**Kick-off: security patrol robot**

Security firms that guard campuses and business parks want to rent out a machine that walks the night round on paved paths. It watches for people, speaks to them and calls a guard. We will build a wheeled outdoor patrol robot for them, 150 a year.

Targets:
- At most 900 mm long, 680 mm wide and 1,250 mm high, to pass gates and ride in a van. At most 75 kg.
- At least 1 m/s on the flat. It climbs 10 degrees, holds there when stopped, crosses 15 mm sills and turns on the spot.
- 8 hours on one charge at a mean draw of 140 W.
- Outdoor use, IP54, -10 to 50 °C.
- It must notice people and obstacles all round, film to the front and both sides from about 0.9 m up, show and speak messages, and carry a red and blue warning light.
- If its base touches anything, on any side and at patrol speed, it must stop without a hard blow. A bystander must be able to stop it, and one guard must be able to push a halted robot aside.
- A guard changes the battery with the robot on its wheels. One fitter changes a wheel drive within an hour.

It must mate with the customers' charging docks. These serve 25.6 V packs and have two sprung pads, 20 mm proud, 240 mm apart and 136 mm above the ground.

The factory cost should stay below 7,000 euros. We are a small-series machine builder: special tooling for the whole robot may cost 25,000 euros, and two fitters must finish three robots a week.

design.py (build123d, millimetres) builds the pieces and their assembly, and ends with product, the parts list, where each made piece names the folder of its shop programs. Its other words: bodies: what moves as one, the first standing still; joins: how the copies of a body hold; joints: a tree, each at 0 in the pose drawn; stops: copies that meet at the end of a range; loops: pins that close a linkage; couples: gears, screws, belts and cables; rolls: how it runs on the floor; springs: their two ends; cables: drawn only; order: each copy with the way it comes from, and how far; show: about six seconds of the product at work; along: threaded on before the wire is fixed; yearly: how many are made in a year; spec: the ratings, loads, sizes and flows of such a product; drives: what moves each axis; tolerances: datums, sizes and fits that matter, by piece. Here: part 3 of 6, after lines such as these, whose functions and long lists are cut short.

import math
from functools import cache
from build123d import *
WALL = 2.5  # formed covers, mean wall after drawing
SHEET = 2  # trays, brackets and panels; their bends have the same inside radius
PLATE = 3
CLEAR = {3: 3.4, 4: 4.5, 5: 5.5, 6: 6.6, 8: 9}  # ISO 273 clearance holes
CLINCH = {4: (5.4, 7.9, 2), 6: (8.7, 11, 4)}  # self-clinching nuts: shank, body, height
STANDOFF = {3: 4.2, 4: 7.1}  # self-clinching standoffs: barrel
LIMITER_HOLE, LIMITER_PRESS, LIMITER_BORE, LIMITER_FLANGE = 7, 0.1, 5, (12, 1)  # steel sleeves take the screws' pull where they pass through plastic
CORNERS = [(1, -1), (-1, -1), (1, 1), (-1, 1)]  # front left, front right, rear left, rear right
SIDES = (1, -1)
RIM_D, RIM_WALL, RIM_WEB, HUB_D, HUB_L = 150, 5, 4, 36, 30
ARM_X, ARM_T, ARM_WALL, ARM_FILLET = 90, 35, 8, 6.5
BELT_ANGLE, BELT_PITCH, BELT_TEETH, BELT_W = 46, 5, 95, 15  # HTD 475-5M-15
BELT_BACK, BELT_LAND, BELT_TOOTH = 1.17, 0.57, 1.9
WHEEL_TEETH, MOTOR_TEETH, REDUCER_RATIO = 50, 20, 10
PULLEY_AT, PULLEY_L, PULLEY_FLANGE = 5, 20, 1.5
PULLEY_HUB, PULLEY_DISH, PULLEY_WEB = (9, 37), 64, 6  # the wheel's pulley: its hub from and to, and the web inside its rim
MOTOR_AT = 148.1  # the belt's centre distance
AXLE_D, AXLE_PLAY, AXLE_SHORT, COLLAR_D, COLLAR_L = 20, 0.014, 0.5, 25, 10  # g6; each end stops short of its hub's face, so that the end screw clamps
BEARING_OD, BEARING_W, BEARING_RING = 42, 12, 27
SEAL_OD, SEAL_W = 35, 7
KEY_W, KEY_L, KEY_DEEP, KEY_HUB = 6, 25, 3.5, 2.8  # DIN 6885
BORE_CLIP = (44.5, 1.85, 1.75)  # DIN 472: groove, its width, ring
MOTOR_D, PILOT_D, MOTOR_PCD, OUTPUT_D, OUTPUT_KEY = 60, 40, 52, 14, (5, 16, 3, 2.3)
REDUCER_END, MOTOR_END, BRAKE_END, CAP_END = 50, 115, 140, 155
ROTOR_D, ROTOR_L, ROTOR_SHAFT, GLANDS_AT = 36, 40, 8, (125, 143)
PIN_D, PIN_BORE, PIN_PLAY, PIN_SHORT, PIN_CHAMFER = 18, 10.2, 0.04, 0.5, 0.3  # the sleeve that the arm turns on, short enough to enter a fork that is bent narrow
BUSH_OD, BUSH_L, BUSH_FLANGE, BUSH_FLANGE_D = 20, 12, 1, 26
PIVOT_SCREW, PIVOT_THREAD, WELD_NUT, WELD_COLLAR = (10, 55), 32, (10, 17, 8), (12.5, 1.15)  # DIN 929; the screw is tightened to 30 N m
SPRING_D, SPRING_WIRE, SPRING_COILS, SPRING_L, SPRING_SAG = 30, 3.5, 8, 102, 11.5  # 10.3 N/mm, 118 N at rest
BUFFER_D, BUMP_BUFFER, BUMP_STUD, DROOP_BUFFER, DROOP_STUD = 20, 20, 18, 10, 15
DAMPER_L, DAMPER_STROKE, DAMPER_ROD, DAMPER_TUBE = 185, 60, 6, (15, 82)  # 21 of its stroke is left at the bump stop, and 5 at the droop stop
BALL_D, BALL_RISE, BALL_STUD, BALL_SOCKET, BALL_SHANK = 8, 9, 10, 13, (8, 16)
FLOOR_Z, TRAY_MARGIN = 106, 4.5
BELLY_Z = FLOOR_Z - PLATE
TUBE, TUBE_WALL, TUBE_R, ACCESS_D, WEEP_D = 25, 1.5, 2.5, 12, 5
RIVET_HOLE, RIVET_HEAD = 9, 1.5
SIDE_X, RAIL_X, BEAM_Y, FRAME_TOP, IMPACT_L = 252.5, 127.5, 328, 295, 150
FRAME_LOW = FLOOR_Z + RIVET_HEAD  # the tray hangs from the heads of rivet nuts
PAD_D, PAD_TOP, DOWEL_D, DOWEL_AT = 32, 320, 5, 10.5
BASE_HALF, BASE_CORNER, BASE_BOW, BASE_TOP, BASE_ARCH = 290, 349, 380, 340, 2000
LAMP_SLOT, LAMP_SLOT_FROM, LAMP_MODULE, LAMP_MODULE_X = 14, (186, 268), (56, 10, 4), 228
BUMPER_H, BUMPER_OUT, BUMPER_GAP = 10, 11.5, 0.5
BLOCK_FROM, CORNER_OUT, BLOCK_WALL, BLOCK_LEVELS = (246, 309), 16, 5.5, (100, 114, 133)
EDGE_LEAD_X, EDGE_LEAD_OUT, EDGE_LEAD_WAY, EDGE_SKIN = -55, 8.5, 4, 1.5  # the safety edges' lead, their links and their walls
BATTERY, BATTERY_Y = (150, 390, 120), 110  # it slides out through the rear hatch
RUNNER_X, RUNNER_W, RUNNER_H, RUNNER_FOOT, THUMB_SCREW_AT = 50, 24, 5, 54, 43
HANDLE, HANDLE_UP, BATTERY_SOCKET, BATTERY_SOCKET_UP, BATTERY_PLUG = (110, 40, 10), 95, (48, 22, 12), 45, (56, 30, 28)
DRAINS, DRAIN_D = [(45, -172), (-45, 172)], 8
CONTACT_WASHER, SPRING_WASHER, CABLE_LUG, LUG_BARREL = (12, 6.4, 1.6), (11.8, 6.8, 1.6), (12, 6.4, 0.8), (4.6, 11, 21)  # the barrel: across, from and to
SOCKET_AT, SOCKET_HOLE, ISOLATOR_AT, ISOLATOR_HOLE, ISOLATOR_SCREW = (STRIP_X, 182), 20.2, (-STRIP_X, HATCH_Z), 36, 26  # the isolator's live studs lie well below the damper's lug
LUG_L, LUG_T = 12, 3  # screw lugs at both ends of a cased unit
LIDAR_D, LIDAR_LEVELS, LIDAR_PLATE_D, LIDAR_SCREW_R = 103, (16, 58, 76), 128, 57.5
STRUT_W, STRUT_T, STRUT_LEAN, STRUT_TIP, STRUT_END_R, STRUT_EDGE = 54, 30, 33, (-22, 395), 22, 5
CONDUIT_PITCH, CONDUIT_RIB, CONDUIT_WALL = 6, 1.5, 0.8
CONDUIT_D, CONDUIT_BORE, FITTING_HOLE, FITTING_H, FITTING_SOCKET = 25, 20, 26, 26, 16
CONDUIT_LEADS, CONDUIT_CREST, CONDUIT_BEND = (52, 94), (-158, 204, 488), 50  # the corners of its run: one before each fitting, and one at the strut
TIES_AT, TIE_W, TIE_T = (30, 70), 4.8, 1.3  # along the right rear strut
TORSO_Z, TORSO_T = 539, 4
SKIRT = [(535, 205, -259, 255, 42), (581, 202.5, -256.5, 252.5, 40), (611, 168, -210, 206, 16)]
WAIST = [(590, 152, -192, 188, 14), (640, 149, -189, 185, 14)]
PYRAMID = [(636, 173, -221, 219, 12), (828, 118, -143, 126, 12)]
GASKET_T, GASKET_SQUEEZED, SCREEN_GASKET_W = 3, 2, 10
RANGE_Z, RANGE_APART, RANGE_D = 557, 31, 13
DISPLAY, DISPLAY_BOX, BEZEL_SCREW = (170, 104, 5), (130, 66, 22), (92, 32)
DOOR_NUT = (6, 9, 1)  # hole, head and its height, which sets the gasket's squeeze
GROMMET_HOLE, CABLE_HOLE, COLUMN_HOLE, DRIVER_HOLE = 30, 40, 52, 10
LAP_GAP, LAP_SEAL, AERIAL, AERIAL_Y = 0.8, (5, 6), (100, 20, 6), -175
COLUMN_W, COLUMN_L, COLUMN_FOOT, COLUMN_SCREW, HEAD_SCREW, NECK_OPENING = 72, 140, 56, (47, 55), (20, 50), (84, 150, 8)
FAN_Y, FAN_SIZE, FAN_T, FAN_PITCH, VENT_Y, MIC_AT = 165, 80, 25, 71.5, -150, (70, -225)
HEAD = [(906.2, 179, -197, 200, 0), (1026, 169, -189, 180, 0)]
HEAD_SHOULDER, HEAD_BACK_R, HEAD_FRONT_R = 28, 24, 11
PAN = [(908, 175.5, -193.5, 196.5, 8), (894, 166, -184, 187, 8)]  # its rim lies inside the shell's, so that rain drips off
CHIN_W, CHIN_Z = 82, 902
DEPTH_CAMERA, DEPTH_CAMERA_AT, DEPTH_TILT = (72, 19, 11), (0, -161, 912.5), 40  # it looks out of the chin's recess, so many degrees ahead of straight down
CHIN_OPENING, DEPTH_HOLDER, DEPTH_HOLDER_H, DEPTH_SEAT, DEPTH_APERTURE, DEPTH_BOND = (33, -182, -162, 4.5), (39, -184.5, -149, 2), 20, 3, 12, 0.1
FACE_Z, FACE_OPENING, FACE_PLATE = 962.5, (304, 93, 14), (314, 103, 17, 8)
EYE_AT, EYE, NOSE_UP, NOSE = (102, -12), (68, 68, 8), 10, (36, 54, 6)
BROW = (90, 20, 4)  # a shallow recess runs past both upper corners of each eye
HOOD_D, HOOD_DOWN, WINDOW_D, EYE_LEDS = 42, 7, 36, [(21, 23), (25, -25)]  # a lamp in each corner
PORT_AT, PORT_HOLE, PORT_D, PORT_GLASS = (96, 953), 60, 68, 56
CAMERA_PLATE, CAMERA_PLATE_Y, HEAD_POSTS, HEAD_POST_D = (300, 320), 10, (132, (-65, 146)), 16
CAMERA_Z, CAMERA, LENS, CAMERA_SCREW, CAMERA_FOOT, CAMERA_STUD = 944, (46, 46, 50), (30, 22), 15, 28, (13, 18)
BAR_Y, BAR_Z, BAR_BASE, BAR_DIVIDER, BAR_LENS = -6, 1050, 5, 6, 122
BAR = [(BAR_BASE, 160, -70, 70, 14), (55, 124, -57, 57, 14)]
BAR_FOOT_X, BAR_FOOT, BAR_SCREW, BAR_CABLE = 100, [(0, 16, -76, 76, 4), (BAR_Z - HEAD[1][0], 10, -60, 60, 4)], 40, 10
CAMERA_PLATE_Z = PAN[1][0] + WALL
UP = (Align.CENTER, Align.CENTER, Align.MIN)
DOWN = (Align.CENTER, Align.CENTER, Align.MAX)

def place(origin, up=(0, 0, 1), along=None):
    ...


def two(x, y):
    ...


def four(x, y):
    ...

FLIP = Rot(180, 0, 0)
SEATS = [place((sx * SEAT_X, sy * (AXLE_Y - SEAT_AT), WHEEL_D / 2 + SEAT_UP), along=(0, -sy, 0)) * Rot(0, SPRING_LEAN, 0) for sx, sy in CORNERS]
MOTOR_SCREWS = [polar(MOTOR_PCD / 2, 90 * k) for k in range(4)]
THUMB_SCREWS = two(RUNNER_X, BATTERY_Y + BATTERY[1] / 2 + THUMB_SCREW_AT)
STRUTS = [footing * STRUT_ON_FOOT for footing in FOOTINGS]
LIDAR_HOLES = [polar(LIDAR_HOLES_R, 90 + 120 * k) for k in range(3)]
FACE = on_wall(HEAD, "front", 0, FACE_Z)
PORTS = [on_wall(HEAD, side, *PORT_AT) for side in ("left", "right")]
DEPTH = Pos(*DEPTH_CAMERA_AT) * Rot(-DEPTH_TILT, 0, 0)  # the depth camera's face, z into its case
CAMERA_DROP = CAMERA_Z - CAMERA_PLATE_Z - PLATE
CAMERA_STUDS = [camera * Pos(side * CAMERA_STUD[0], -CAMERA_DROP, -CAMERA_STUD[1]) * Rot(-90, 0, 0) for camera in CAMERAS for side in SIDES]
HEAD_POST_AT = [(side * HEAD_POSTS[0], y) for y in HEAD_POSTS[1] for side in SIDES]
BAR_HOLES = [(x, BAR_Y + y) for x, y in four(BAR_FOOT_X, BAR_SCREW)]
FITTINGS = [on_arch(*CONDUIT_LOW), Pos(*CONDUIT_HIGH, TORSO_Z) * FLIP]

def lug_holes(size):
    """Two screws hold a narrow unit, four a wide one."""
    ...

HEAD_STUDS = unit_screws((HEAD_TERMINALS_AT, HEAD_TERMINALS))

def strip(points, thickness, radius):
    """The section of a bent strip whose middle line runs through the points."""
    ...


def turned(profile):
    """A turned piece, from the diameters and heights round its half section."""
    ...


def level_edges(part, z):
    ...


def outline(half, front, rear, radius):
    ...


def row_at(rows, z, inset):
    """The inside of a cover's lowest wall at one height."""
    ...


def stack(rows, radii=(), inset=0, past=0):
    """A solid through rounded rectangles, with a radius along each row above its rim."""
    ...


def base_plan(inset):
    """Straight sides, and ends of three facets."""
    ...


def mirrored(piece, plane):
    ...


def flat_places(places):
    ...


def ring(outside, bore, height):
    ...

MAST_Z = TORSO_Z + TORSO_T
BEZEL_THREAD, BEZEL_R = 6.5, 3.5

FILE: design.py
def make_depth_camera_holder():
    half, front, rear, _ = CHIN_OPENING
    floor = CHIN_Z + WALL + DEPTH_BOND
    with BuildPart() as holder:  # bonded over the chin's opening, which the camera's face shuts
        with BuildSketch(Plane.XY.offset(floor)):
            add(outline(*DEPTH_HOLDER))
        extrude(amount=DEPTH_HOLDER_H)
        split(bisect_by=Plane(DEPTH).offset(DEPTH_SEAT), keep=Keep.BOTTOM)
        with BuildSketch(Plane(DEPTH)):
            RectangleRounded(DEPTH_CAMERA[0] + 0.6, DEPTH_CAMERA[1] + 0.6, 2)
        extrude(amount=DEPTH_SEAT, mode=Mode.SUBTRACT)
        with BuildSketch(Plane.YZ):  # the view widens toward the opening
            Polygon((front, floor), (rear, floor), *[tuple((DEPTH * Pos(0, side * DEPTH_APERTURE / 2)).position)[1:] for side in SIDES], align=None)
        extrude(amount=half, both=True, mode=Mode.SUBTRACT)
    return holder.part


def make_camera_plate():
    with BuildPart() as plate:
        with BuildSketch():
            with Locations((0, CAMERA_PLATE_Y)):
                RectangleRounded(*CAMERA_PLATE, 12)
            with Locations((0, -112), (0, 138)):
                RectangleRounded(110, 44, 12, mode=Mode.SUBTRACT)
            with Locations((98, 5), (-98, 5)):
                RectangleRounded(70, 110, 12, mode=Mode.SUBTRACT)
            with Locations((0, CAMERA_PLATE_Y - CAMERA_PLATE[1] / 2)):  # it lifts past the depth camera
                RectangleRounded(CHIN_W, 12, 3, mode=Mode.SUBTRACT)
        extrude(amount=PLATE)
        for d, places in ((CLEAR[4], [*four(*HEAD_SCREW), *HEAD_POST_AT]), (4, flat_places(CAMERA_STUDS + HEAD_STUDS)), (CABLE_HOLE, [(0, 0)])):
            with Locations(*places):
                Hole(d / 2)
    return plate.part


def make_camera_bracket():
    y, z = SHEET / 2 - CAMERA_DROP, -SHEET / 2
    with BuildPart() as bracket:
        with BuildSketch(Plane.YZ):
            add(strip([(y, -CAMERA_FOOT), (y, z), (CAMERA[1] / 3, z)], SHEET, SHEET))
        extrude(amount=CAMERA[0] / 2, both=True)
        Hole(8, 2 * SHEET)  # the camera's plug
        with Locations((CAMERA_SCREW, 0), (-CAMERA_SCREW, 0)):
            Hole(CLEAR[4] / 2, 2 * SHEET)
        with BuildSketch(Plane.XZ.offset(CAMERA_DROP)):
            with Locations(*[(side * CAMERA_STUD[0], -CAMERA_STUD[1]) for side in SIDES]):
                SlotCenterToCenter(4, CLEAR[4], rotation=90)
        extrude(amount=-SHEET, mode=Mode.SUBTRACT)
    return bracket.part


@cache
def head_body(inset=0, past=0):
    with BuildPart() as body:
        add(stack(HEAD, (), inset, past))
        fillet(body.edges().group_by(Axis.Z)[-1].filter_by(Axis.Y), HEAD_SHOULDER - inset)
        for end, radius in ((-1, HEAD_BACK_R), (0, HEAD_FRONT_R)):
            fillet(body.faces().sort_by(Axis.Y)[end].edges().sort_by(Axis.Z)[1:], radius - inset)
    return body.part


BAR_CABLE_AT = (-BAR_FOOT_X, BAR_Y)


def make_head_shell():
    with BuildPart() as shell:
        add(head_body())
        add(head_body(WALL, 1), mode=Mode.SUBTRACT)
        with BuildSketch(Plane(FACE)):
            RectangleRounded(*FACE_OPENING)
        extrude(amount=2 * WALL, both=True, mode=Mode.SUBTRACT)
        for d, places in ((PORT_HOLE, PORTS), (CLEAR[5], [Pos(*p, HEAD[1][0]) for p in BAR_HOLES]), (BAR_CABLE, [Pos(*BAR_CABLE_AT, HEAD[1][0])])):
            with Locations(*places):
                Hole(d / 2, 2 * WALL)
    return shell.part


HEAD_POST_L, INSERT_HOLE = HEAD[1][0] - WALL - CAMERA_PLATE_Z - PLATE, (5, 10)


def make_head_post():
    with BuildPart() as post:
        Cylinder(HEAD_POST_D / 2, HEAD_POST_L, align=UP)
        Hole(INSERT_HOLE[0] / 2, INSERT_HOLE[1])
    return post.part


def brows():
    with BuildSketch() as recesses:
        with Locations(*two(EYE_AT[0], EYE_AT[1] + (EYE[1] - BROW[1]) / 2)):
            RectangleRounded(*BROW[:2], 4)
    return recesses.sketch


def make_face_plate():
    with BuildPart() as face:
        with BuildSketch():
            RectangleRounded(*FACE_PLATE[:3])
            with Locations(*[(side * EYE_AT[0], EYE_AT[1]) for side in SIDES]):
                RectangleRounded(*EYE, mode=Mode.SUBTRACT)
        extrude(amount=-FACE_PLATE[3])
        with BuildSketch():
            with Locations((0, NOSE_UP)):
                RectangleRounded(*NOSE[:2], 3.5)
        extrude(amount=-NOSE[2], mode=Mode.SUBTRACT)
        extrude(brows(), amount=-BROW[2], mode=Mode.SUBTRACT)
    return face.part


EYE_T, WINDOW_T, WINDOW_SEAT = 3, 2, 4
EYE_LED_AT = [at for row in EYE_LEDS for at in two(*row)]


def make_eye_bezel():
    with BuildPart() as bezel:
        with BuildSketch():
            RectangleRounded(EYE[0] + 10, EYE[1] + 10, EYE[2] + 5)
        extrude(amount=-EYE_T)
        with BuildSketch():  # a black lining locates it in the face plate
            RectangleRounded(EYE[0] - 0.6, EYE[1] - 0.6, EYE[2])
            RectangleRounded(EYE[0] - 4, EYE[1] - 4, EYE[2] - 2, mode=Mode.SUBTRACT)
        extrude(amount=3)
        with Locations((0, -HOOD_DOWN)):
            Cylinder(HOOD_D / 2, FACE_PLATE[3], align=UP)
            Hole(WINDOW_D / 2 - 2)
        with Locations((0, -HOOD_DOWN, WINDOW_SEAT)):
            Cylinder(WINDOW_D / 2 + 0.5, FACE_PLATE[3], align=UP, mode=Mode.SUBTRACT)
        with Locations(*EYE_LED_AT):
            Hole(5.2 / 2)
    return bezel.part


PORT_PROUD, PORT_DEEP = 1.5, 5


def port_profile():
    outside = [(PORT_HOLE - 1.4, -PORT_DEEP), (PORT_HOLE - 0.4, -PORT_DEEP + 0.5), (PORT_HOLE - 0.4, 0), (PORT_D, 0), (PORT_D, 0.5), (PORT_D - 2, PORT_PROUD)]
    bore = [(PORT_GLASS + 0.6, PORT_PROUD), (PORT_GLASS + 0.6, PORT_PROUD - WINDOW_T), (PORT_GLASS - 6, PORT_PROUD - WINDOW_T), (PORT_GLASS - 6, -PORT_DEEP)]
    return outside, bore


def make_port_bezel():
    outside, bore = port_profile()
    return turned(outside + bore)


def make_light_bar_foot():
    with BuildPart() as foot:
        add(stack(BAR_FOOT))
        Hole(BAR_CABLE / 2)
        with Locations((0, BAR_SCREW), (0, -BAR_SCREW)):
            Hole(CLEAR[5] / 2)
    return foot.part


# ---------------------------------------------------------------- Bought: fasteners

KEY_SIZE = {3: 2.5, 4: 3, 5: 4, 6: 5, 8: 6, 10: 8}
CAP_HEAD = {4: 7, 5: 8.5, 6: 10, 8: 13, 10: 16}  # ISO 4762
BUTTON_HEAD = {3: (5.7, 1.65, 2), 4: (7.6, 2.2, 2.5), 5: (9.5, 2.75, 3), 6: (10.5, 3.3, 4), 8: (14, 4.4, 5)}  # ISO 7380: head, its height, key
DOOR_NUT_L, DOOR_NUT_THREAD = 15, (4, 11)
BREATHER_THREAD = 8
NUT = {4: (7, 3.2, 5), 6: (10, 5.2, 5.2)}  # across flats, hexagon, overall
RIVET_NUT = (13, 14, 7.5)  # head, length, start of the thread


def with_socket(body, top, key, depth):
    with BuildPart() as screw:
        add(body)
        with BuildSketch(Plane.XY.offset(top)):
            RegularPolygon(key / 2, 6, major_radius=False)
        extrude(amount=-depth, mode=Mode.SUBTRACT)
    return screw.part


def shank(d, length):
    return [(0, -length), (0.8 * d, -length), (d, 0.1 * d - length), (d, 0)]


@cache
def make_cap_screw(d, length):
    head = CAP_HEAD[d]
    return with_socket(turned([*shank(d, length), (head, 0), (head, 0.9 * d), (0.9 * head, d), (0, d)]), d, KEY_SIZE[d], 0.55 * d)


@cache
def make_button_screw(d, length):
    head, height, key = BUTTON_HEAD[d]
    with BuildPart() as screw:
        with BuildSketch(Plane.XZ):
            with BuildLine():
                Polyline((0.2 * head, height), (0, height), *[(across / 2, z) for across, z in shank(d, length)], (head / 2, 0), (head / 2, 0.15 * height))
                RadiusArc((head / 2, 0.15 * height), (0.2 * head, height), -0.6 * head)
            make_face()
        revolve(axis=Axis.Z)
    return with_socket(screw.part, height, key, 0.6 * height)


def hexagon_nut(d, flats, height):
    with BuildPart() as nut:
        with BuildSketch():
            RegularPolygon(flats / 2, 6, major_radius=False)
            Circle(d / 2, mode=Mode.SUBTRACT)
        extrude(amount=height)
    return nut.part


@cache
def make_nut(d):
    flats, hexagon, overall = NUT[d]
    with BuildPart() as nut:
        add(hexagon_nut(d, flats, hexagon))
        if overall > hexagon:  # the crown over the nylon insert
            add(turned([(d, hexagon), (0.94 * flats, hexagon), (0.8 * flats, overall), (d, overall)]))
    return nut.part


def make_weld_nut():
    with BuildPart() as nut:
        add(hexagon_nut(*WELD_NUT))
        with Locations(FLIP):
            add(ring(WELD_COLLAR[0] - 0.1, WELD_NUT[0], WELD_COLLAR[1]))
    return nut.part


def make_spring_washer():
    outside, _, thickness = SPRING_WASHER
    with BuildPart() as washer:  # DIN 127 B, pressed flat
        add(ring(*SPRING_WASHER))
        with Locations(Pos(outside / 2, 0, thickness / 2) * Rot(30, 0, 0)):
            Box(outside / 2, 0.4, 4 * thickness, mode=Mode.SUBTRACT)
    return washer.part


@cache
def make_clinch_nut(d):
    neck, body, height = CLINCH[d]
    return turned([(d, -0.9), (neck, -0.9), (neck, 0), (body, 0), (body, height), (d, height)])


def make_standoff(d, length):
    return ring(STANDOFF[d], d, length)


def make_rivet_nut():
    head, length, thread = RIVET_NUT
    return turned([(6, -length), (RIVET_HOLE, -length), (RIVET_HOLE, 0), (head, 0), (head, RIVET_HEAD), (7, RIVET_HEAD), (7, -thread), (6, -thread)])


def make_door_nut():
    (hole, head, height), (start, end) = DOOR_NUT, DOOR_NUT_THREAD
    return turned([(0, -DOOR_NUT_L), (hole, -DOOR_NUT_L), (hole, 0), (head, 0), (head, height), (4.8, height), (4.8, -start), (4, -start), (4, -end), (0, -end)])


def make_thumb_screw():
    with BuildPart() as screw:  # DIN 464
        add(turned([*shank(6, 12), (12, 0), (12, 10), (24, 10), (24, 15), (0, 15)]))
        with Locations((0, 0, 10)), PolarLocations(12.3, 24):
            Cylinder(0.8, 5, align=UP, mode=Mode.SUBTRACT)
    return screw.part


def make_limiter(length):
    (flange, height), sleeve = LIMITER_FLANGE, LIMITER_HOLE + LIMITER_PRESS
    return turned([(LIMITER_BORE, -length), (sleeve, -length), (sleeve, 0), (flange, 0), (flange, height), (LIMITER_BORE, height)])


def make_tube_plug():
    with BuildPart() as plug:
        for side, radius, length, mode in ((TUBE, TUBE_R, 4, Mode.ADD), (TUBE - 2 * TUBE_WALL, TUBE_R - TUBE_WALL, -13, Mode.ADD), (TUBE - 6, 0.5, -13, Mode.SUBTRACT)):
            with BuildSketch():
                RectangleRounded(side, side, radius)
            extrude(amount=length, mode=mode)
    return plug.part


def make_drain_valve():
    with BuildPart() as valve:  # its bill opens under the water's weight
        add(turned([(4, 1), (DRAIN_D + 4, 1), (DRAIN_D + 4, 0), (DRAIN_D, 0), (DRAIN_D, -PLATE), (DRAIN_D + 2, -PLATE), (3, -14), (0, -14), (0, -12), (4, -PLATE)]))
        Box(2.5, 0.2, 14, align=DOWN, mode=Mode.SUBTRACT)
    return valve.part


def make_skirt_seal():
    with BuildPart() as seal:  # round the torso plate's edge, squeezed by a third
        with BuildSketch():
            add(outline(*row_at(SKIRT, MAST_Z, WALL - 0.7 * LAP_GAP)))
            add(outline(*row_at(SKIRT, MAST_Z, WALL + LAP_GAP)), mode=Mode.SUBTRACT)
        extrude(amount=TORSO_T)
    return seal.part


def make_pyramid_seal():
    with BuildPart() as seal:  # on the torso floor's rim, where the leaning wall squeezes it by a third
        with BuildSketch():
            for inset, mode in ((0, Mode.ADD), (LAP_SEAL[0], Mode.SUBTRACT)):
                add(outline(*row_at(PYRAMID, WAIST[1][0] + SHEET + LAP_SEAL[1], WALL - LAP_SEAL[0] / 3 + inset)), mode=mode)
        extrude(amount=LAP_SEAL[1])
    return seal.part


def make_head_seal():
    with BuildPart() as seal:  # inside the shell, where the floor's rim presses into it
        add(head_body(WALL, 1))
        add(head_body(WALL + LAP_SEAL[0], 2), mode=Mode.SUBTRACT)
        with Locations((0, 0, PAN[0][0] - GASKET_T + GASKET_SQUEEZED)):
            Box(4 * HEAD[0][1], 4 * HEAD[0][1], GASKET_T, align=UP, mode=Mode.INTERSECT)
    return seal.part


def make_breather():
    with BuildPart() as breather:  # M12 x 1.5
        add(turned([(0, -BREATHER_THREAD), (12, -BREATHER_THREAD), (12, 0), (15, 0), (15, 7.5), (0, 7.5)]))
        add(hexagon_nut(12, 16, 4))
    return breather.part


def make_stud():
    return turned([(0, 0), (4, 0), (4, 11.5), (3.1, 12), (0, 12)])


def make_insert():
    return turned([(4, 0), (INSERT_HOLE[0], 0), (INSERT_HOLE[0], -8), (4, -8)])


def make_dowel():
    return turned([(0, 0), (DOWEL_D - 1, 0), (DOWEL_D, 0.5), (DOWEL_D, 13.5), (DOWEL_D - 1, 14), (0, 14)])


def make_key(width, length):
    with BuildPart() as key:  # DIN 6885 A, along z, standing on x = 0
        with BuildSketch(Plane.YZ):
            SlotOverall(length, width, rotation=90)
        extrude(amount=width)
    return key.part


def make_housing_circlip():
    with BuildPart() as clip:
        add(ring(BORE_CLIP[0], BEARING_OD - 4, BORE_CLIP[2]))
        Box(BEARING_OD, 8, BORE_CLIP[2], align=(Align.MAX, Align.CENTER, Align.MIN), mode=Mode.SUBTRACT)
    return clip.part


def make_buffer_stud(length):
    return turned([(0, -1.5), (BUFFER_D - 2, -1.5), (BUFFER_D - 2, 0), (6, 0), (6, length - 0.6), (4.8, length), (0, length)])


def make_buffer(height):
    return turned([(0, -height), (BUFFER_D - 5, -height), (BUFFER_D - 3, 1 - height), (BUFFER_D, 0), (BUFFER_D - 2, 0), (BUFFER_D - 2, -1.5), (0, -1.5)])


def make_grommet(hole, bore, panel):
    with BuildPart() as grommet:
        add(turned([(bore, 2.2), (hole + 7, 2.2), (hole + 7, 0), (hole, 0), (hole, -panel), (hole + 7, -panel), (hole + 7, -panel - 2.2), (bore, -panel - 2.2)]))
        fillet(grommet.edges().filter_by(GeomType.CIRCLE).group_by(SortBy.RADIUS)[-1], 0.88)
    return grommet.part


# ---------------------------------------------------------------- Bought: bearings, belt drive and gearmotor


def make_inner_ring():
    return ring(BEARING_RING, AXLE_D, BEARING_W)


def make_outer_ring():
    return ring(BEARING_OD, BEARING_RING + 0.6, BEARING_W)


def make_shaft_seal():
    return turned([(COLLAR_D + 3, SEAL_W), (SEAL_OD, SEAL_W), (SEAL_OD, 0), (SEAL_OD - 2, 0), (SEAL_OD - 2, SEAL_W - 2), (COLLAR_D + 4, SEAL_W - 2), (COLLAR_D + 4, 0.5), (COLLAR_D + 3, 0.5), (COLLAR_D, 2)])


def make_pivot_bush():
    bore = PIN_D + PIN_PLAY
    return turned([(bore, BUSH_FLANGE), (BUSH_FLANGE_D, BUSH_FLANGE), (BUSH_FLANGE_D, 0), (BUSH_OD, 0), (BUSH_OD, BUSH_FLANGE - BUSH_L), (bore, BUSH_FLANGE - BUSH_L)])


def make_ball_stud():
    with BuildPart() as stud:
        add(turned([*shank(6, BALL_STUD), (4.3, 0), (4.3, BALL_RISE), (0, BALL_RISE)]))
        add(hexagon_nut(4, 8, 3))
        with Locations((0, 0, BALL_RISE)):
            Sphere(BALL_D / 2)
    return stud.part


DAMPER_LINE = place((0, 0, BALL_RISE), (1, 0, 0))


def ball_socket():
    with BuildPart() as socket:
        with Locations((0, 0, BALL_RISE - 0.3 * BALL_D)):
            Cylinder(BALL_SOCKET / 2, BALL_D, align=UP)
        with Locations(DAMPER_LINE * Pos(0, 0, 0.4 * BALL_SOCKET)):
            Cylinder(BALL_SHANK[0] / 2, BALL_SHANK[1] - 0.4 * BALL_SOCKET, align=UP)
        with Locations((0, 0, BALL_RISE)):
            Sphere(BALL_D / 2 + 0.1, mode=Mode.SUBTRACT)
    return socket.part


DAMPER_FLOOR = 6


def make_damper_tube():
    (tube, length), start, bore = DAMPER_TUBE, BALL_SHANK[1], DAMPER_ROD + 0.2
    with BuildPart() as body:
        add(ball_socket())
        with Locations(DAMPER_LINE):
            add(turned([(0, start), (tube - 4, start), (tube, start + 2), (tube, start + length), (bore, start + length), (bore, start + DAMPER_FLOOR), (0, start + DAMPER_FLOOR)]))
    return body.part


def make_damper_rod():
    with BuildPart() as rod:
        add(ball_socket())
        with Locations(DAMPER_LINE * Pos(0, 0, BALL_SHANK[1])):
            Cylinder(DAMPER_ROD / 2, DAMPER_L - DAMPER_STROKE - 2 * BALL_SHANK[1] - DAMPER_FLOOR, align=UP)
    return rod.part


def pitch_radius(teeth):
    return teeth * BELT_PITCH / (2 * math.pi)


def pulley_teeth(teeth, first_groove=0):
    tip = pitch_radius(teeth) - BELT_LAND
    with BuildSketch() as toothed:
        Circle(tip)
        with PolarLocations(tip - 0.55, teeth, start_angle=first_groove):
            Circle(1.6, mode=Mode.SUBTRACT)
    return toothed.sketch


def keyed_bore(bore, key, key_deep):
    with BuildSketch() as hole:
        Circle(bore / 2)
        Rectangle(bore / 2 + key_deep, key, align=(Align.MIN, Align.CENTER))
    return hole.sketch


def make_motor_pulley():
    with BuildPart() as pulley:
        extrude(pulley_teeth(MOTOR_TEETH, 180 / MOTOR_TEETH), amount=PULLEY_L)
        with Locations((0, 0, 0), (0, 0, PULLEY_L - PULLEY_FLANGE)):
            Cylinder(round(pitch_radius(MOTOR_TEETH) + 2), PULLEY_FLANGE, align=UP)
        extrude(keyed_bore(OUTPUT_D, OUTPUT_KEY[0], OUTPUT_KEY[3]), amount=PULLEY_L, mode=Mode.SUBTRACT)
    return pulley.part


def make_wheel_pulley():
    start, end = PULLEY_HUB
    with BuildPart() as pulley:  # it has no flanges, so the belt slides on
        extrude(Pos(0, 0, PULLEY_AT) * pulley_teeth(WHEEL_TEETH), amount=PULLEY_L)
        Hole(PULLEY_DISH / 2)
        add(turned([(0, start), (PULLEY_DISH, start), (PULLEY_DISH, start + PULLEY_WEB), (HUB_D, start + PULLEY_WEB), (HUB_D, end), (0, end)]))
        extrude(keyed_bore(AXLE_D, KEY_W, KEY_HUB), amount=end, mode=Mode.SUBTRACT)
    return pulley.part


def belt_line(grow):
    """The belt's pitch line, moved out by grow, from the far side of the wheel's pulley."""
    large, small = pitch_radius(WHEEL_TEETH), pitch_radius(MOTOR_TEETH)
    turn = math.degrees(math.acos((large - small) / MOTOR_AT))
    with BuildLine() as line:
        first = CenterArc((0, 0), large + grow, 180, 180 - turn)
        far = CenterArc((MOTOR_AT, 0), small + grow, -turn, 2 * turn)
        last = CenterArc((0, 0), large + grow, turn, 180 - turn)
        Line(first @ 1, far @ 0)
        Line(far @ 1, last @ 0)
    return line.wire()

def make_belt():
    pitch_line = belt_line(0)
    start = pitch_line.param_at_point((-pitch_radius(WHEEL_TEETH), 0, 0))
    steps = [(start + k / BELT_TEETH) % 1 for k in range(BELT_TEETH)]
    with BuildPart() as belt:
        with BuildSketch():
            add(Face(belt_line(BELT_BACK), [belt_line(-BELT_LAND)]))
            with Locations(*[pitch_line @ u + (pitch_line % u).rotate(Axis.Z, 90) * (BELT_LAND + BELT_TOOTH - 1.45) for u in steps]):
                Circle(1.45)
        extrude(amount=BELT_W)
    return belt.part


OUTPUT_END, OUTPUT_COLLAR, CARRIER, REDUCER_THREAD = PULLEY_AT - ARM_T, 17, (43, 25, 46), 11
ROTOR_AT, BRAKE_DISC_AT, ENCODER_DISC_AT, GLAND_D, GLAND_OUT = 62, 131, 146, 14, 44


def make_reducer_housing():
    carrier, front, back = CARRIER
    with BuildPart() as housing:
        add(turned([(OUTPUT_COLLAR + 0.06, -4), (PILOT_D, -4), (PILOT_D, 0), (MOTOR_D, 0), (MOTOR_D, REDUCER_END), (carrier + 1, REDUCER_END), (carrier + 1, front - 0.2), (OUTPUT_COLLAR + 0.06, front - 0.2)]))
        with Locations(*MOTOR_SCREWS):
            Hole(5 / 2, REDUCER_THREAD)
    return housing.part


def make_reducer_output():
    (carrier, front, back), (key, key_l, key_deep, _) = CARRIER, OUTPUT_KEY
    with BuildPart() as output:
        add(turned([(0, OUTPUT_END + 14), (5, OUTPUT_END + 14), (5, OUTPUT_END + 0.3), (OUTPUT_D, OUTPUT_END + 0.3), (OUTPUT_D, OUTPUT_END + PULLEY_L), (OUTPUT_COLLAR, OUTPUT_END + PULLEY_L), (OUTPUT_COLLAR, front),
                    (carrier, front), (carrier, back), (ROTOR_SHAFT + 0.5, back), (ROTOR_SHAFT + 0.5, front + 5), (0, front + 5)]))
        with Locations((OUTPUT_D / 2 - key_deep, 0, OUTPUT_END + PULLEY_L / 2)):
            add(make_key(key, key_l), mode=Mode.SUBTRACT)
    return output.part


def make_motor_housing():
    bore = ROTOR_SHAFT + 0.06
    with BuildPart() as housing:
        add(turned([(bore, REDUCER_END), (MOTOR_D, REDUCER_END), (MOTOR_D, MOTOR_END), (bore, MOTOR_END), (bore, MOTOR_END - 4), (MOTOR_D - 4, MOTOR_END - 4), (MOTOR_D - 4, REDUCER_END + 4), (bore, REDUCER_END + 4)]))
    return housing.part


def make_motor_stator():
    with BuildPart() as stator:
        with BuildSketch(Plane.XY.offset(ROTOR_AT)):
            Circle(MOTOR_D / 2 - 2)
            Circle(ROTOR_D / 2 + 0.5, mode=Mode.SUBTRACT)
            with PolarLocations(ROTOR_D / 2 + 3, 12):
                Rectangle(7, 2, mode=Mode.SUBTRACT)
        extrude(amount=ROTOR_L)
        for z in (ROTOR_AT - 5, ROTOR_AT + ROTOR_L):  # winding heads
            with Locations((0, 0, z)):
                add(ring(MOTOR_D - 8, ROTOR_D + 4, 5))
    return stator.part


def make_motor_rotor():
    start, end = CARRIER[1] + 6, ENCODER_DISC_AT + 3
    return turned([(0, start), (ROTOR_SHAFT, start), (ROTOR_SHAFT, ROTOR_AT), (ROTOR_D, ROTOR_AT), (ROTOR_D, ROTOR_AT + ROTOR_L), (ROTOR_SHAFT, ROTOR_AT + ROTOR_L), (ROTOR_SHAFT, end), (0, end)])


def make_motor_brake():
    low, high = BRAKE_DISC_AT - 0.2, BRAKE_DISC_AT + 4.2
    return turned([(14, MOTOR_END), (48, MOTOR_END), (48, BRAKE_END), (14, BRAKE_END), (14, high), (42, high), (42, low), (14, low)])


def make_brake_disc():
    return ring(40, ROTOR_SHAFT, 4)


def make_motor_encoder():
    with BuildPart() as encoder:
        with Locations((0, 0, BRAKE_END)):
            add(ring(44, 12, 3))
        with Locations((17, 0, BRAKE_END)):  # the read head spans the disc's rim
            Box(9, 12, 10, align=UP)
        with Locations((0, 0, ENCODER_DISC_AT + 0.5)):
            Cylinder(17, 2, mode=Mode.SUBTRACT)
    return encoder.part


def make_encoder_disc():
    return ring(32, ROTOR_SHAFT, 1)


def make_motor_cap():
    with BuildPart() as cap:
        add(turned([(MOTOR_D - 4, MOTOR_END), (MOTOR_D, MOTOR_END), (MOTOR_D, CAP_END - 2), (MOTOR_D - 4, CAP_END), (0, CAP_END), (0, CAP_END - 2), (MOTOR_D - 4, CAP_END - 2)]))
        with BuildSketch(Plane.YZ.offset(MOTOR_D / 2 - 2)):
            with Locations(*[(0, z) for z in GLANDS_AT]):
                RegularPolygon(GLAND_D / 2, 6, major_radius=False)
        extrude(amount=GLAND_OUT - MOTOR_D / 2 + 2)
        with Locations(*[place((GLAND_OUT, 0, z), (1, 0, 0)) for z in GLANDS_AT]):
            Hole(7 / 2, GLAND_OUT / 2)
    return cap.part


# ---------------------------------------------------------------- Bought: electrics

SOCKET, SOCKET_PITCH, STUD_H = (12, 10, 6), 15, 14


def sockets(size, count):
    """Keyed sockets on a unit's lid, in one row or in two."""
    rows = (0,) if count * SOCKET_PITCH <= size[0] else (-SOCKET[1] / 2 - 2, SOCKET[1] / 2 + 2)
    across = math.ceil(count / len(rows))
    return [((k - (across - 1) / 2) * SOCKET_PITCH, y, size[2] + 1) for y in rows for k in range(across)][:count]


def studs(size):
    return [(side * size[0] / 4, 0, size[2] + STUD_H / 2) for side in SIDES]


def terminal_stud():
    """An M6 stud with its nut."""
    with BuildPart() as stud:
        Cylinder(6 / 2, STUD_H, align=UP)
        Cylinder(14 / 2, STUD_H / 2 - 2, align=UP)
        with Locations((0, 0, STUD_H / 2 + 1)):
            add(hexagon_nut(6, *NUT[6][:2]))
    return stud.part


@cache
def keyed_socket():
    with BuildPart() as socket:
        Box(*SOCKET, align=UP)
        with Locations((0, 0, 1)):
            Box(SOCKET[0] - 2, SOCKET[1] - 2, SOCKET[2], align=UP, mode=Mode.SUBTRACT)
            Box(2, SOCKET[1], SOCKET[2], align=(Align.CENTER, Align.MIN, Align.MIN), mode=Mode.SUBTRACT)  # keyway
    return socket.part


def make_cased_unit(size, count=0, heavy=False, fins=False):
    with BuildPart() as unit:
        Box(*size, align=UP)
        fillet(unit.edges().filter_by(Axis.Z), 3)
        with BuildSketch():
            RectangleRounded(size[0] + 2 * LUG_L, size[1] - 6, 4)
            with Locations(*lug_holes(size)):
                Circle(CLEAR[4] / 2, mode=Mode.SUBTRACT)
        extrude(amount=LUG_T)
        if fins:
            with Locations(*[(0, side * y, size[2]) for y in range(14, size[1] // 2 - 5, 7) for side in SIDES]):
                Box(size[0], 4, 8, align=DOWN, mode=Mode.SUBTRACT)
        if heavy:
            with Locations(*[(x, y, size[2]) for x, y, _ in studs(size)]):
                add(terminal_stud())
        for x, y, _ in sockets(size, count):
            with Locations((x, y, size[2])):
                add(keyed_socket())
    return unit.part


BATTERY_BACK = place((0, BATTERY[1] / 2, 0), (0, 1, 0), (-1, 0, 0))  # its rear face, y upright


def battery_socket():
    with BuildPart() as socket:  # the plug latches over its two beads
        Box(*BATTERY_SOCKET, align=UP)
        with Locations(*[place((0, side * (BATTERY_SOCKET[1] / 2 - 2.5), BATTERY_SOCKET[2] / 4), (1, 0, 0)) for side in SIDES]):
            Cylinder(3, BATTERY_SOCKET[0] / 4)
    return socket.part


def make_battery():
    span, reach, bar = HANDLE
    with BuildPart() as battery:
        Box(*BATTERY, align=UP)
        fillet(battery.edges().filter_by(Axis.Z), 8)
        fillet(battery.edges().group_by(Axis.Z)[-1], 6)
        with Locations(*two(RUNNER_X, RUNNER_FOOT / 2)):
            Box(RUNNER_W, BATTERY[1] + RUNNER_FOOT, RUNNER_H, align=DOWN)
        with Locations(*[(x, y - BATTERY_Y) for x, y in THUMB_SCREWS]):
            Hole(CLEAR[8] / 2)
        with BuildSketch(Plane.XY.offset(HANDLE_UP)):
            x, y = span / 2, BATTERY[1] / 2
            add(strip([(-x, y - 1), (-x, y + reach), (x, y + reach), (x, y - 1)], bar, bar))
        extrude(amount=bar / 2, both=True)
        with Locations(BATTERY_BACK * Pos(0, BATTERY_SOCKET_UP)):
            add(battery_socket())
    return battery.part


def make_battery_plug():
    with BuildPart() as plug:
        Box(*BATTERY_PLUG, align=UP)
        fillet(plug.edges().filter_by(Axis.Z), 3)
        add(battery_socket(), mode=Mode.SUBTRACT)
    return plug.part


FUSE_THREAD, FUSE_DEEP, FUSE_TERMINALS = 12, 40, (22, 34)


def make_fuse_holder():
    with BuildPart() as holder:  # its cap unscrews from outside
        add(turned([(0, -FUSE_DEEP), (18, -FUSE_DEEP), (18, -FUSE_THREAD), (22, -FUSE_THREAD), (22, 0), (29, 0), (29, 3), (24, 3), (24, 15), (22, 16), (0, 16)]))
        with Locations(*[(0, 0, -z) for z in FUSE_TERMINALS]):
            Cylinder(10, 8)
    return holder.part


BULKHEAD_FACE, BULKHEAD_TAIL, BULKHEAD_DEEP, ELBOW_D, ELBOW_H, ELBOW_L = 4, 15, 9, 14, 20, 30
ELBOW = place((0, 0, BULKHEAD_FACE + ELBOW_H), (1, 0, 0))


def make_bulkhead_socket():
    floor = BULKHEAD_FACE - BULKHEAD_DEEP  # IEC 61076-2, M12
    return turned([(0, -BULKHEAD_TAIL), (16, -BULKHEAD_TAIL), (16, 0), (20, 0), (20, BULKHEAD_FACE), (12, BULKHEAD_FACE), (12, floor), (0, floor)])


def make_bulkhead_plug():
    floor, top = BULKHEAD_FACE - BULKHEAD_DEEP + 0.5, BULKHEAD_FACE + ELBOW_H + ELBOW_D / 2
    with BuildPart() as plug:
        add(turned([(0, floor), (12, floor), (12, BULKHEAD_FACE), (15, BULKHEAD_FACE), (15, top), (0, top)]))
        with Locations(ELBOW):
            Cone(ELBOW_D / 2 - 0.5, ELBOW_D / 2 - 2, ELBOW_L, align=UP)
    return plug.part


ISOLATOR_DEEP, ISOLATOR_STUD, ISOLATOR_FLANGE = 36, 9, 3


def isolator_spindle(play):
    """Its contact drum is shut in the case."""
    return turned([(0, 0), (10 + play, 0), (10 + play, -8 + play), (24 + play, -8 + play), (24 + play, -20 - play), (0, -20 - play)])


def make_isolator():
    with BuildPart() as isolator:
        with BuildSketch():
            SlotCenterToCenter(2 * ISOLATOR_SCREW, 14)
            Circle(ISOLATOR_HOLE / 2 + 3)
            with Locations((ISOLATOR_SCREW, 0), (-ISOLATOR_SCREW, 0)):
                Circle(CLEAR[4] / 2, mode=Mode.SUBTRACT)
        extrude(amount=ISOLATOR_FLANGE)
        Cylinder(ISOLATOR_HOLE / 2 - 0.5, ISOLATOR_DEEP, align=DOWN)
        with Locations((0, 0, ISOLATOR_FLANGE)):
            add(isolator_spindle(0.1), mode=Mode.SUBTRACT)
        with Locations(*[Pos(side * ISOLATOR_STUD, 0, -ISOLATOR_DEEP) * FLIP for side in SIDES]):
            add(terminal_stud())
    return isolator.part


def make_isolator_knob():
    with BuildPart() as knob:
        add(isolator_spindle(0))
        Cylinder(15, 5, align=UP)
        with BuildSketch():
            SlotOverall(30, 8, rotation=90)
        extrude(amount=15)
    return knob.part


def make_cable_lug():
    (outside, hole, thickness), (barrel, start, end) = CABLE_LUG, LUG_BARREL
    with BuildPart() as lug:
        with BuildSketch():
            Circle(outside / 2)
            Rectangle(start + 1, barrel - 1, align=(Align.MIN, Align.CENTER))
            Circle(hole / 2, mode=Mode.SUBTRACT)
        extrude(amount=thickness)
        with BuildSketch(Plane.YZ.offset(start)):
            with Locations((0, barrel / 2 - 0.1)):
                Circle(barrel / 2)
                Circle(barrel / 2 - thickness, mode=Mode.SUBTRACT)
        extrude(amount=end - start)
    return lug.part


def make_socket_cap():
    return turned([(20, 5), (24, 5), (24, 15), (0, 15), (0, 13), (20, 13)])


def make_charging_socket():
    with BuildPart() as socket:  # its pins are potted with their leads
        add(turned([(0, -8.5), (20, -8.5), (20, -2.5), (24, -2.5), (24, 0), (20, 0), (20, 13), (17, 13), (17, 1), (0, 1)]))
        with Locations((0, 0, -13.5)), PolarLocations(5.5, 4, start_angle=45):
            Cylinder(1, 24.5, align=UP)
    return socket.part


def base_band(inner, outer):
    """A strip round the base, by its distances from the shell."""
    with BuildSketch() as band:
        add(base_plan(-outer))
        add(base_plan(-inner), mode=Mode.SUBTRACT)
    return band.sketch


def safety_edge(back, hard, out, height, start, end):
    """A hollow sensing edge before something hard, between two corners of a box."""
    low = BLOCK_LEVELS[0]
    with BuildPart() as edge:
        extrude(Pos(0, 0, low) * base_plan(-out), amount=height)
        fillet(level_edges(edge, low) + level_edges(edge, low + height), 0.3 * height)
        extrude(base_plan(-back), amount=BASE_TOP, mode=Mode.SUBTRACT)
        extrude(Pos(0, 0, BELLY_Z) * base_plan(-TRAY_MARGIN), amount=PLATE, mode=Mode.SUBTRACT)
        extrude(Pos(0, 0, low + 0.2 * height) * base_band(hard + EDGE_SKIN, out - EDGE_SKIN), amount=0.6 * height, mode=Mode.SUBTRACT)
        with Locations(start):
            Box(end[0] - start[0], end[1] - start[1], BASE_TOP, align=Align.MIN, mode=Mode.INTERSECT)
    return edge.part


def make_side_bumper():
    return safety_edge(BUMPER_GAP, TRAY_MARGIN, BUMPER_OUT, BUMPER_H, (0, 1 - BLOCK_FROM[1]), (BASE_BOW, BLOCK_FROM[1] - 1))


def make_end_bumper():
    return safety_edge(BUMPER_GAP, TRAY_MARGIN, BUMPER_OUT, BUMPER_H, (1 - BLOCK_FROM[0], 0), (BLOCK_FROM[0] - 1, 2 * BASE_BOW))


@cache
def make_corner_bumper():
    return safety_edge(BLOCK_WALL, BLOCK_WALL, CORNER_OUT, BLOCK_LEVELS[1] - BLOCK_LEVELS[0], BLOCK_FROM, (BASE_BOW, 2 * BASE_BOW))


def make_mirrored_corner_bumper():
    return mirrored(make_corner_bumper(), Plane.YZ)


def make_lamp_module():
    with BuildPart() as module:
        Box(*LAMP_MODULE, align=UP)
    return module.part


LIDAR_THREAD = 8


def make_lidar_base():
    with BuildPart() as base:
        add(turned([(0, -14), (14, -14), (14, 0), (LIDAR_D, 0), (LIDAR_D, LIDAR_LEVELS[0] - 1), (LIDAR_D - 2, LIDAR_LEVELS[0]), (0, LIDAR_LEVELS[0])]))
        with Locations(*LIDAR_HOLES):
            Hole(4 / 2, LIDAR_THREAD)
    return base.part


def make_lidar_window():
    low, high, _ = LIDAR_LEVELS
    return turned([(LIDAR_D - 7, low), (LIDAR_D - 2, low), (LIDAR_D - 2, high), (LIDAR_D - 7, high)])


def make_lidar_cap():
    _, low, high = LIDAR_LEVELS
    with BuildPart() as cap:
        with Locations((0, 0, low)):
            Cylinder(LIDAR_D / 2, high - low, align=UP)
        fillet(cap.edges().group_by(Axis.Z)[-1], 4)
    return cap.part


FITTING_THREAD = 12


def make_conduit_fitting():
    floor = FITTING_H - FITTING_SOCKET
    claw = floor + 1.5 * CONDUIT_PITCH
    with BuildPart() as fitting:  # M25 x 1.5; its claws catch between two ribs
        add(turned([(CONDUIT_BORE, -FITTING_THREAD), (25, -FITTING_THREAD), (25, 0), (32, 0), (32, FITTING_H - 2), (30, FITTING_H), (CONDUIT_D, FITTING_H),
                    (CONDUIT_D, claw + 2.8), (CONDUIT_D - 1.5, claw + 1.4), (CONDUIT_D - 1.5, claw - 1.4), (CONDUIT_D, claw - 2.8), (CONDUIT_D, floor), (CONDUIT_BORE, floor)]))
        add(hexagon_nut(CONDUIT_D, 36, 7))
    return fitting.part


def bends(corners, radius):
    """Points and directions along a run whose corners are rounded."""
    corners = [Vector(corner) for corner in corners]
    legs = [(b - a).normalized() for a, b in zip(corners, corners[1:])]
    run = [(corners[0], legs[0])]
    for corner, before, after in zip(corners[1:], legs, legs[1:]):
        reach = radius * math.tan(math.radians(before.get_angle(after)) / 2)
        run += [(corner - before * reach, before), (corner + after * reach, after)]
    run.append((corners[-1], legs[-1]))
    return [stop for k, stop in enumerate(run) if k == 0 or (stop[0] - run[k - 1][0]).length > 1]


@cache
def conduit_way():
    (low, low_out), (high, high_out) = (((at * Pos(0, 0, FITTING_H - FITTING_SOCKET)).position, (at * Pos(0, 0, lead)).position) for at, lead in zip(FITTINGS, CONDUIT_LEADS))
    run = bends([low, low_out, CONDUIT_CREST, high_out, high], CONDUIT_BEND)
    with BuildLine() as way:
        for (start, ahead), (end, after) in zip(run, run[1:]):
            if ahead.get_angle(after) < 1:
                Line(start, end)
            else:
                TangentArc(start, end, tangent=ahead)
    return way.wire()


def conduit_across(u):
    ahead = conduit_way() % u
    return (Vector(1, 0, 0) - ahead * ahead.X).normalized()


TRUNKS = (6, 4, 4, 4, 5)  # the cables in it, each in its lane


def in_conduit(lane, u):
    ahead = conduit_way() % u
    return conduit_way() @ u + conduit_across(u).rotate(Axis((0, 0, 0), ahead), 72 * lane) * 5.3, ahead


def make_conduit_seal():
    with BuildPart() as seal:  # keeps the wheel room's damp out of the torso
        with Locations(FITTINGS[1]):
            Cylinder(CONDUIT_BORE / 2, FITTING_THREAD, align=DOWN)
        for lane, d in enumerate(TRUNKS):
            with Locations(in_conduit(lane, 1)[0]):
                Hole(d / 2, FITTING_H)
    return seal.part


def make_conduit():
    path = conduit_way()
    count = 2 * round(path.length / CONDUIT_PITCH)
    sections = [Plane(path @ (k / count), x_dir=conduit_across(k / count), z_dir=path % (k / count)) for k in range(count + 1)]
    outside, inside = ([section * Circle(CONDUIT_D / 2 - inset - CONDUIT_RIB * (k % 2)) for k, section in enumerate(sections)] for inset in (0.05, CONDUIT_WALL))
    with BuildPart() as conduit:
        loft(outside, ruled=True, clean=False)
        loft(inside, ruled=True, clean=False, mode=Mode.SUBTRACT)
    return conduit.part


def make_cable_tie(along):
    section = Plane(STRUTS[3] * Pos(0, along) * Rot(90, 0, 0))
    x, y, _ = min((section.to_local_coords(conduit_way() @ (k / 400)) for k in range(200)), key=lambda at: abs(at.Z))
    middle, radius = Vector(x, y), CONDUIT_D / 2 + 0.5
    with BuildSketch() as bundle:
        Rectangle(STRUT_W, STRUT_T, align=(Align.CENTER, Align.MAX))
        with Locations(middle):
            Circle(radius)
        corners = [Vector(*p) for p in two(STRUT_W / 2, -STRUT_T)]
        spans = [corner - middle for corner in corners]
        touches = [middle + span.normalized().rotate(Axis.Z, -side * math.degrees(math.acos(radius / span.length))) * radius for span, side in zip(spans, SIDES)]
        Polygon(*corners, *touches[::-1], align=None)
    with BuildPart() as tie:
        with BuildSketch(section):
            add(bundle.sketch)
            offset(amount=TIE_T)
            with Locations((STRUT_W / 2, -STRUT_T / 2)):
                Rectangle(5, 7, align=(Align.MIN, Align.CENTER))
            add(bundle.sketch, mode=Mode.SUBTRACT)
        extrude(amount=TIE_W / 2, both=True)
    return tie.part


def make_display():
    with BuildPart() as display:
        with BuildSketch():
            RectangleRounded(*DISPLAY[:2], BEZEL_R)
        extrude(amount=DISPLAY[2])
        with BuildSketch():
            RectangleRounded(*DISPLAY_BOX[:2], 4)
        extrude(amount=-DISPLAY_BOX[2])
    return display.part


def make_speaker_frame():
    return turned([(0, -36), (45, -36), (45, -22), (51, -22), (60, -4), (66, -4), (66, 0), (58, 0), (58, -4), (49, -21), (0, -21)])


def make_speaker_cone():
    return turned([(0, -13), (12, -14), (19, -18), (50, -3), (58, -3), (58, -2.5), (50, -2.5), (19, -17.5), (12, -13.5), (0, -12.5)])


def make_stop_body():
    with BuildPart() as body:
        add(turned([(0, -13), (22, -13), (22, 0), (29.5, 0), (29.5, 10), (27.5, 11), (18.3, 11), (18.3, 5), (0, 5)]))
    return body.part


def make_stop_head():
    with BuildPart() as head:
        add(turned([(0, 10), (18, 10), (18, 20), (40, 20), (40, 39), (0, 39)]))
        fillet(head.edges().group_by(Axis.Z)[-1], 9.5)
    return head.part


def make_stop_contacts():
    with BuildPart() as contacts:
        with Locations((0, 0, -13)):
            Box(29.5, 29.5, 6, align=DOWN)
        with Locations((5, 0, -19), (-5, 0, -19)):
            Box(9.7, 38, 28, align=DOWN)
    return contacts.part


def make_reset_button():
    return turned([(0, -30), (17, -30), (17, -16), (19, -16), (19, 0), (22, 0), (22, 1.2), (20.4, 2), (14.5, 2), (14.5, 2.3), (0, 2.3)])


RANGE_BOX = (56, 22, 16)


def make_range_sensor():
    with BuildPart() as sensor:
        Box(*RANGE_BOX, align=DOWN)
        with Locations(*[(side * RANGE_APART / 2, 0) for side in SIDES]):
            Cylinder(RANGE_D / 2 - 0.4, WALL, align=UP)
    return sensor.part


FILTER_T, FILTER_FRAME_T, VENT_FILTER, FAN_FLANGE, FAN_HUB, FAN_BORE = 3, 4, (156, 94, 6), 4, 35, 76
FAN_HOLE, FAN_RIB = 4.3, 8


def fan_outline():
    with BuildSketch() as plan:
        RectangleRounded(FAN_SIZE, FAN_SIZE, 3.5)
        with Locations(*four(FAN_PITCH / 2, FAN_PITCH / 2)):
            Circle(FAN_HOLE / 2, mode=Mode.SUBTRACT)
    return plan.sketch


def make_fan_filter_frame():
    with BuildPart() as frame:
        extrude(fan_outline(), amount=-FILTER_FRAME_T)
        Hole(FAN_BORE / 2, FILTER_T)
        with BuildSketch():  # four windows between its ribs
            Circle(FAN_BORE / 2 - 2)
            Rectangle(FAN_BORE, 3, mode=Mode.SUBTRACT)
            Rectangle(3, FAN_BORE, mode=Mode.SUBTRACT)
        extrude(amount=-FILTER_FRAME_T, mode=Mode.SUBTRACT)
    return frame.part


def make_fan_filter():
    return turned([(0, -FILTER_T), (FAN_BORE, -FILTER_T), (FAN_BORE, 0), (0, 0)])


def make_vent_filter():
    with BuildPart() as mat:
        with BuildSketch():
            RectangleRounded(*VENT_FILTER)
        extrude(amount=FILTER_T)
    return mat.part


def make_fan_frame():
    with BuildPart() as frame:
        with BuildSketch(Plane.XY, Plane.XY.offset(FAN_T - FAN_FLANGE)):
            add(fan_outline())
        extrude(amount=FAN_FLANGE)
        Cylinder(FAN_SIZE / 2 - 0.2, FAN_T, align=UP)
        Hole(FAN_BORE / 2)
        with Locations(*four(FAN_PITCH / 2, FAN_PITCH / 2)):  # tubes between the flanges take the screws' load
            Cylinder(FAN_RIB / 2, FAN_T, align=UP)
            Hole(FAN_HOLE / 2)
        with BuildSketch(Plane.XY.offset(FAN_T)):
            Circle(FAN_HUB / 2)
            Rectangle(FAN_BORE + 1, 4)
            Rectangle(4, FAN_BORE + 1)
        extrude(amount=-3)
    return frame.part


def make_fan_rotor():
    with BuildPart() as rotor:
        with Locations((0, 0, 0.5)):
            Cylinder(FAN_HUB / 2, FAN_T - 3.9, align=UP)
        with Locations((0, 0, FAN_T / 2 - 1.5)), PolarLocations(FAN_BORE / 3, 7):
            Box(19, 22, 1.2, rotation=(42, 0, 0))
    return rotor.part


def make_aerial():
    with BuildPart() as aerial:
        Box(*AERIAL, align=UP)
        fillet(aerial.edges().filter_by(Axis.Z), 5)
    return aerial.part


def make_microphone():
    return turned([(0, 0), (9.7, 0), (9.7, 4.5), (0, 4.5)])


CAMERA_THREAD, LAMP_SOCKET = 8, place((0, CAMERA[1] / 2, 12), (0, 1, 0), (1, 0, 0))


def make_camera():
    with BuildPart() as camera:
        Box(*CAMERA, align=UP)
        fillet(camera.edges().filter_by(Axis.Z), 4)
        with Locations((0, 0, CAMERA[2])):
            Cylinder(LENS[0] / 2, LENS[1], align=UP)
        Cylinder(6, 8, align=DOWN)  # M12 socket
        with Locations(LAMP_SOCKET):
            add(keyed_socket())
        with Locations((CAMERA_SCREW, 0), (-CAMERA_SCREW, 0)):
            Hole(4 / 2, CAMERA_THREAD)
    return camera.part


def make_depth_camera():
    with BuildPart() as camera:
        Box(*DEPTH_CAMERA, align=UP)
        fillet(camera.edges().filter_by(Axis.Z), 2)
        with Locations((0, 0, DEPTH_CAMERA[2])):
            add(keyed_socket())
    return camera.part


def make_pane(d):
    return turned([(0, 0), (d, 0), (d, WINDOW_T), (0, WINDOW_T)])


def make_led():
    with BuildPart() as led:
        add(turned([(0, 0), (5.8, 0), (5.8, 1), (5, 1), (5, 6.1), (0, 6.1)]))
        with Locations((0, 0, 6.1)):
            Sphere(2.5)
        Box(3, 0.5, 4, align=DOWN)
    return led.part


BAR_WALL, BAR_THREAD = 2, 10


def make_light_bar_base():
    with BuildPart() as base:
        extrude(outline(*BAR[0][1:]), amount=BAR_BASE)
        with Locations(*four(BAR_FOOT_X, BAR_SCREW)):
            Cylinder(6, BAR_THREAD + 2, align=UP)
            Hole(5 / 2, BAR_THREAD)
        with Locations((-BAR_FOOT_X, 0)):
            Hole(BAR_CABLE / 2)
    return base.part


def make_light_bar_lens(start, end):
    with BuildPart() as lens:
        add(stack(BAR, (12,)))
        add(stack(BAR, (12,), BAR_WALL, 1), mode=Mode.SUBTRACT)
        with Locations((start, 0)):
            Box(end - start, BAR[0][1], BAR[0][1], align=(Align.MIN, Align.CENTER, Align.MIN), mode=Mode.INTERSECT)
    return lens.part


def make_light_bar_leds():
    with BuildPart() as leds:  # two rows of lamps on a heat sink
        with Locations((0, 0, BAR_BASE)):
            Box(2 * BAR_FOOT_X - 24, 56, 32, align=UP)
        with Locations(*[place((x, side * 28, BAR_BASE + 18), (0, side, 0)) for x in range(-72, 73, 29) for side in SIDES]):
            Cone(6, 11, 10, align=UP)
    return leds.part


# ---------------------------------------------------------------- Assembly


def flat(points, z=0):
    return [Pos(x, y, z) for x, y in points]


def over(places, z):
    return [at * Pos(0, 0, z) for at in places]


def under(places, z):
    return [at * Pos(0, 0, -z) * FLIP for at in places]


def within(frames, places):
    return [frame * at for frame in frames for at in places]


def copies_at(places, piece):
    return [at * piece for at in places]


HALF_TURN, ALONG_Y = Rot(0, 0, 180), Rot(0, 0, 90)
LOW_TUBE_Z, TOP_TUBE_Z = FRAME_LOW + TUBE / 2, FRAME_TOP - TUBE / 2
POSTS = [*four(SIDE_X, BEAM_Y), (0, -BEAM_Y)]
TUBE_ENDS = [*[place((sx * SIDE_X, sy * (BEAM_Y + TUBE / 2), LOW_TUBE_Z), (0, sy, 0), (1, 0, 0)) for sx, sy in CORNERS],
             *[place((sx * x, sy * BEAM_Y, z), (sx, 0, 0), (0, 1, 0)) for x, z in ((SIDE_X + TUBE / 2, TOP_TUBE_Z), (IMPACT_L / 2, LOW_TUBE_Z)) for sx, sy in CORNERS]]
GUIDES = over(SEATS, SPRING_L)
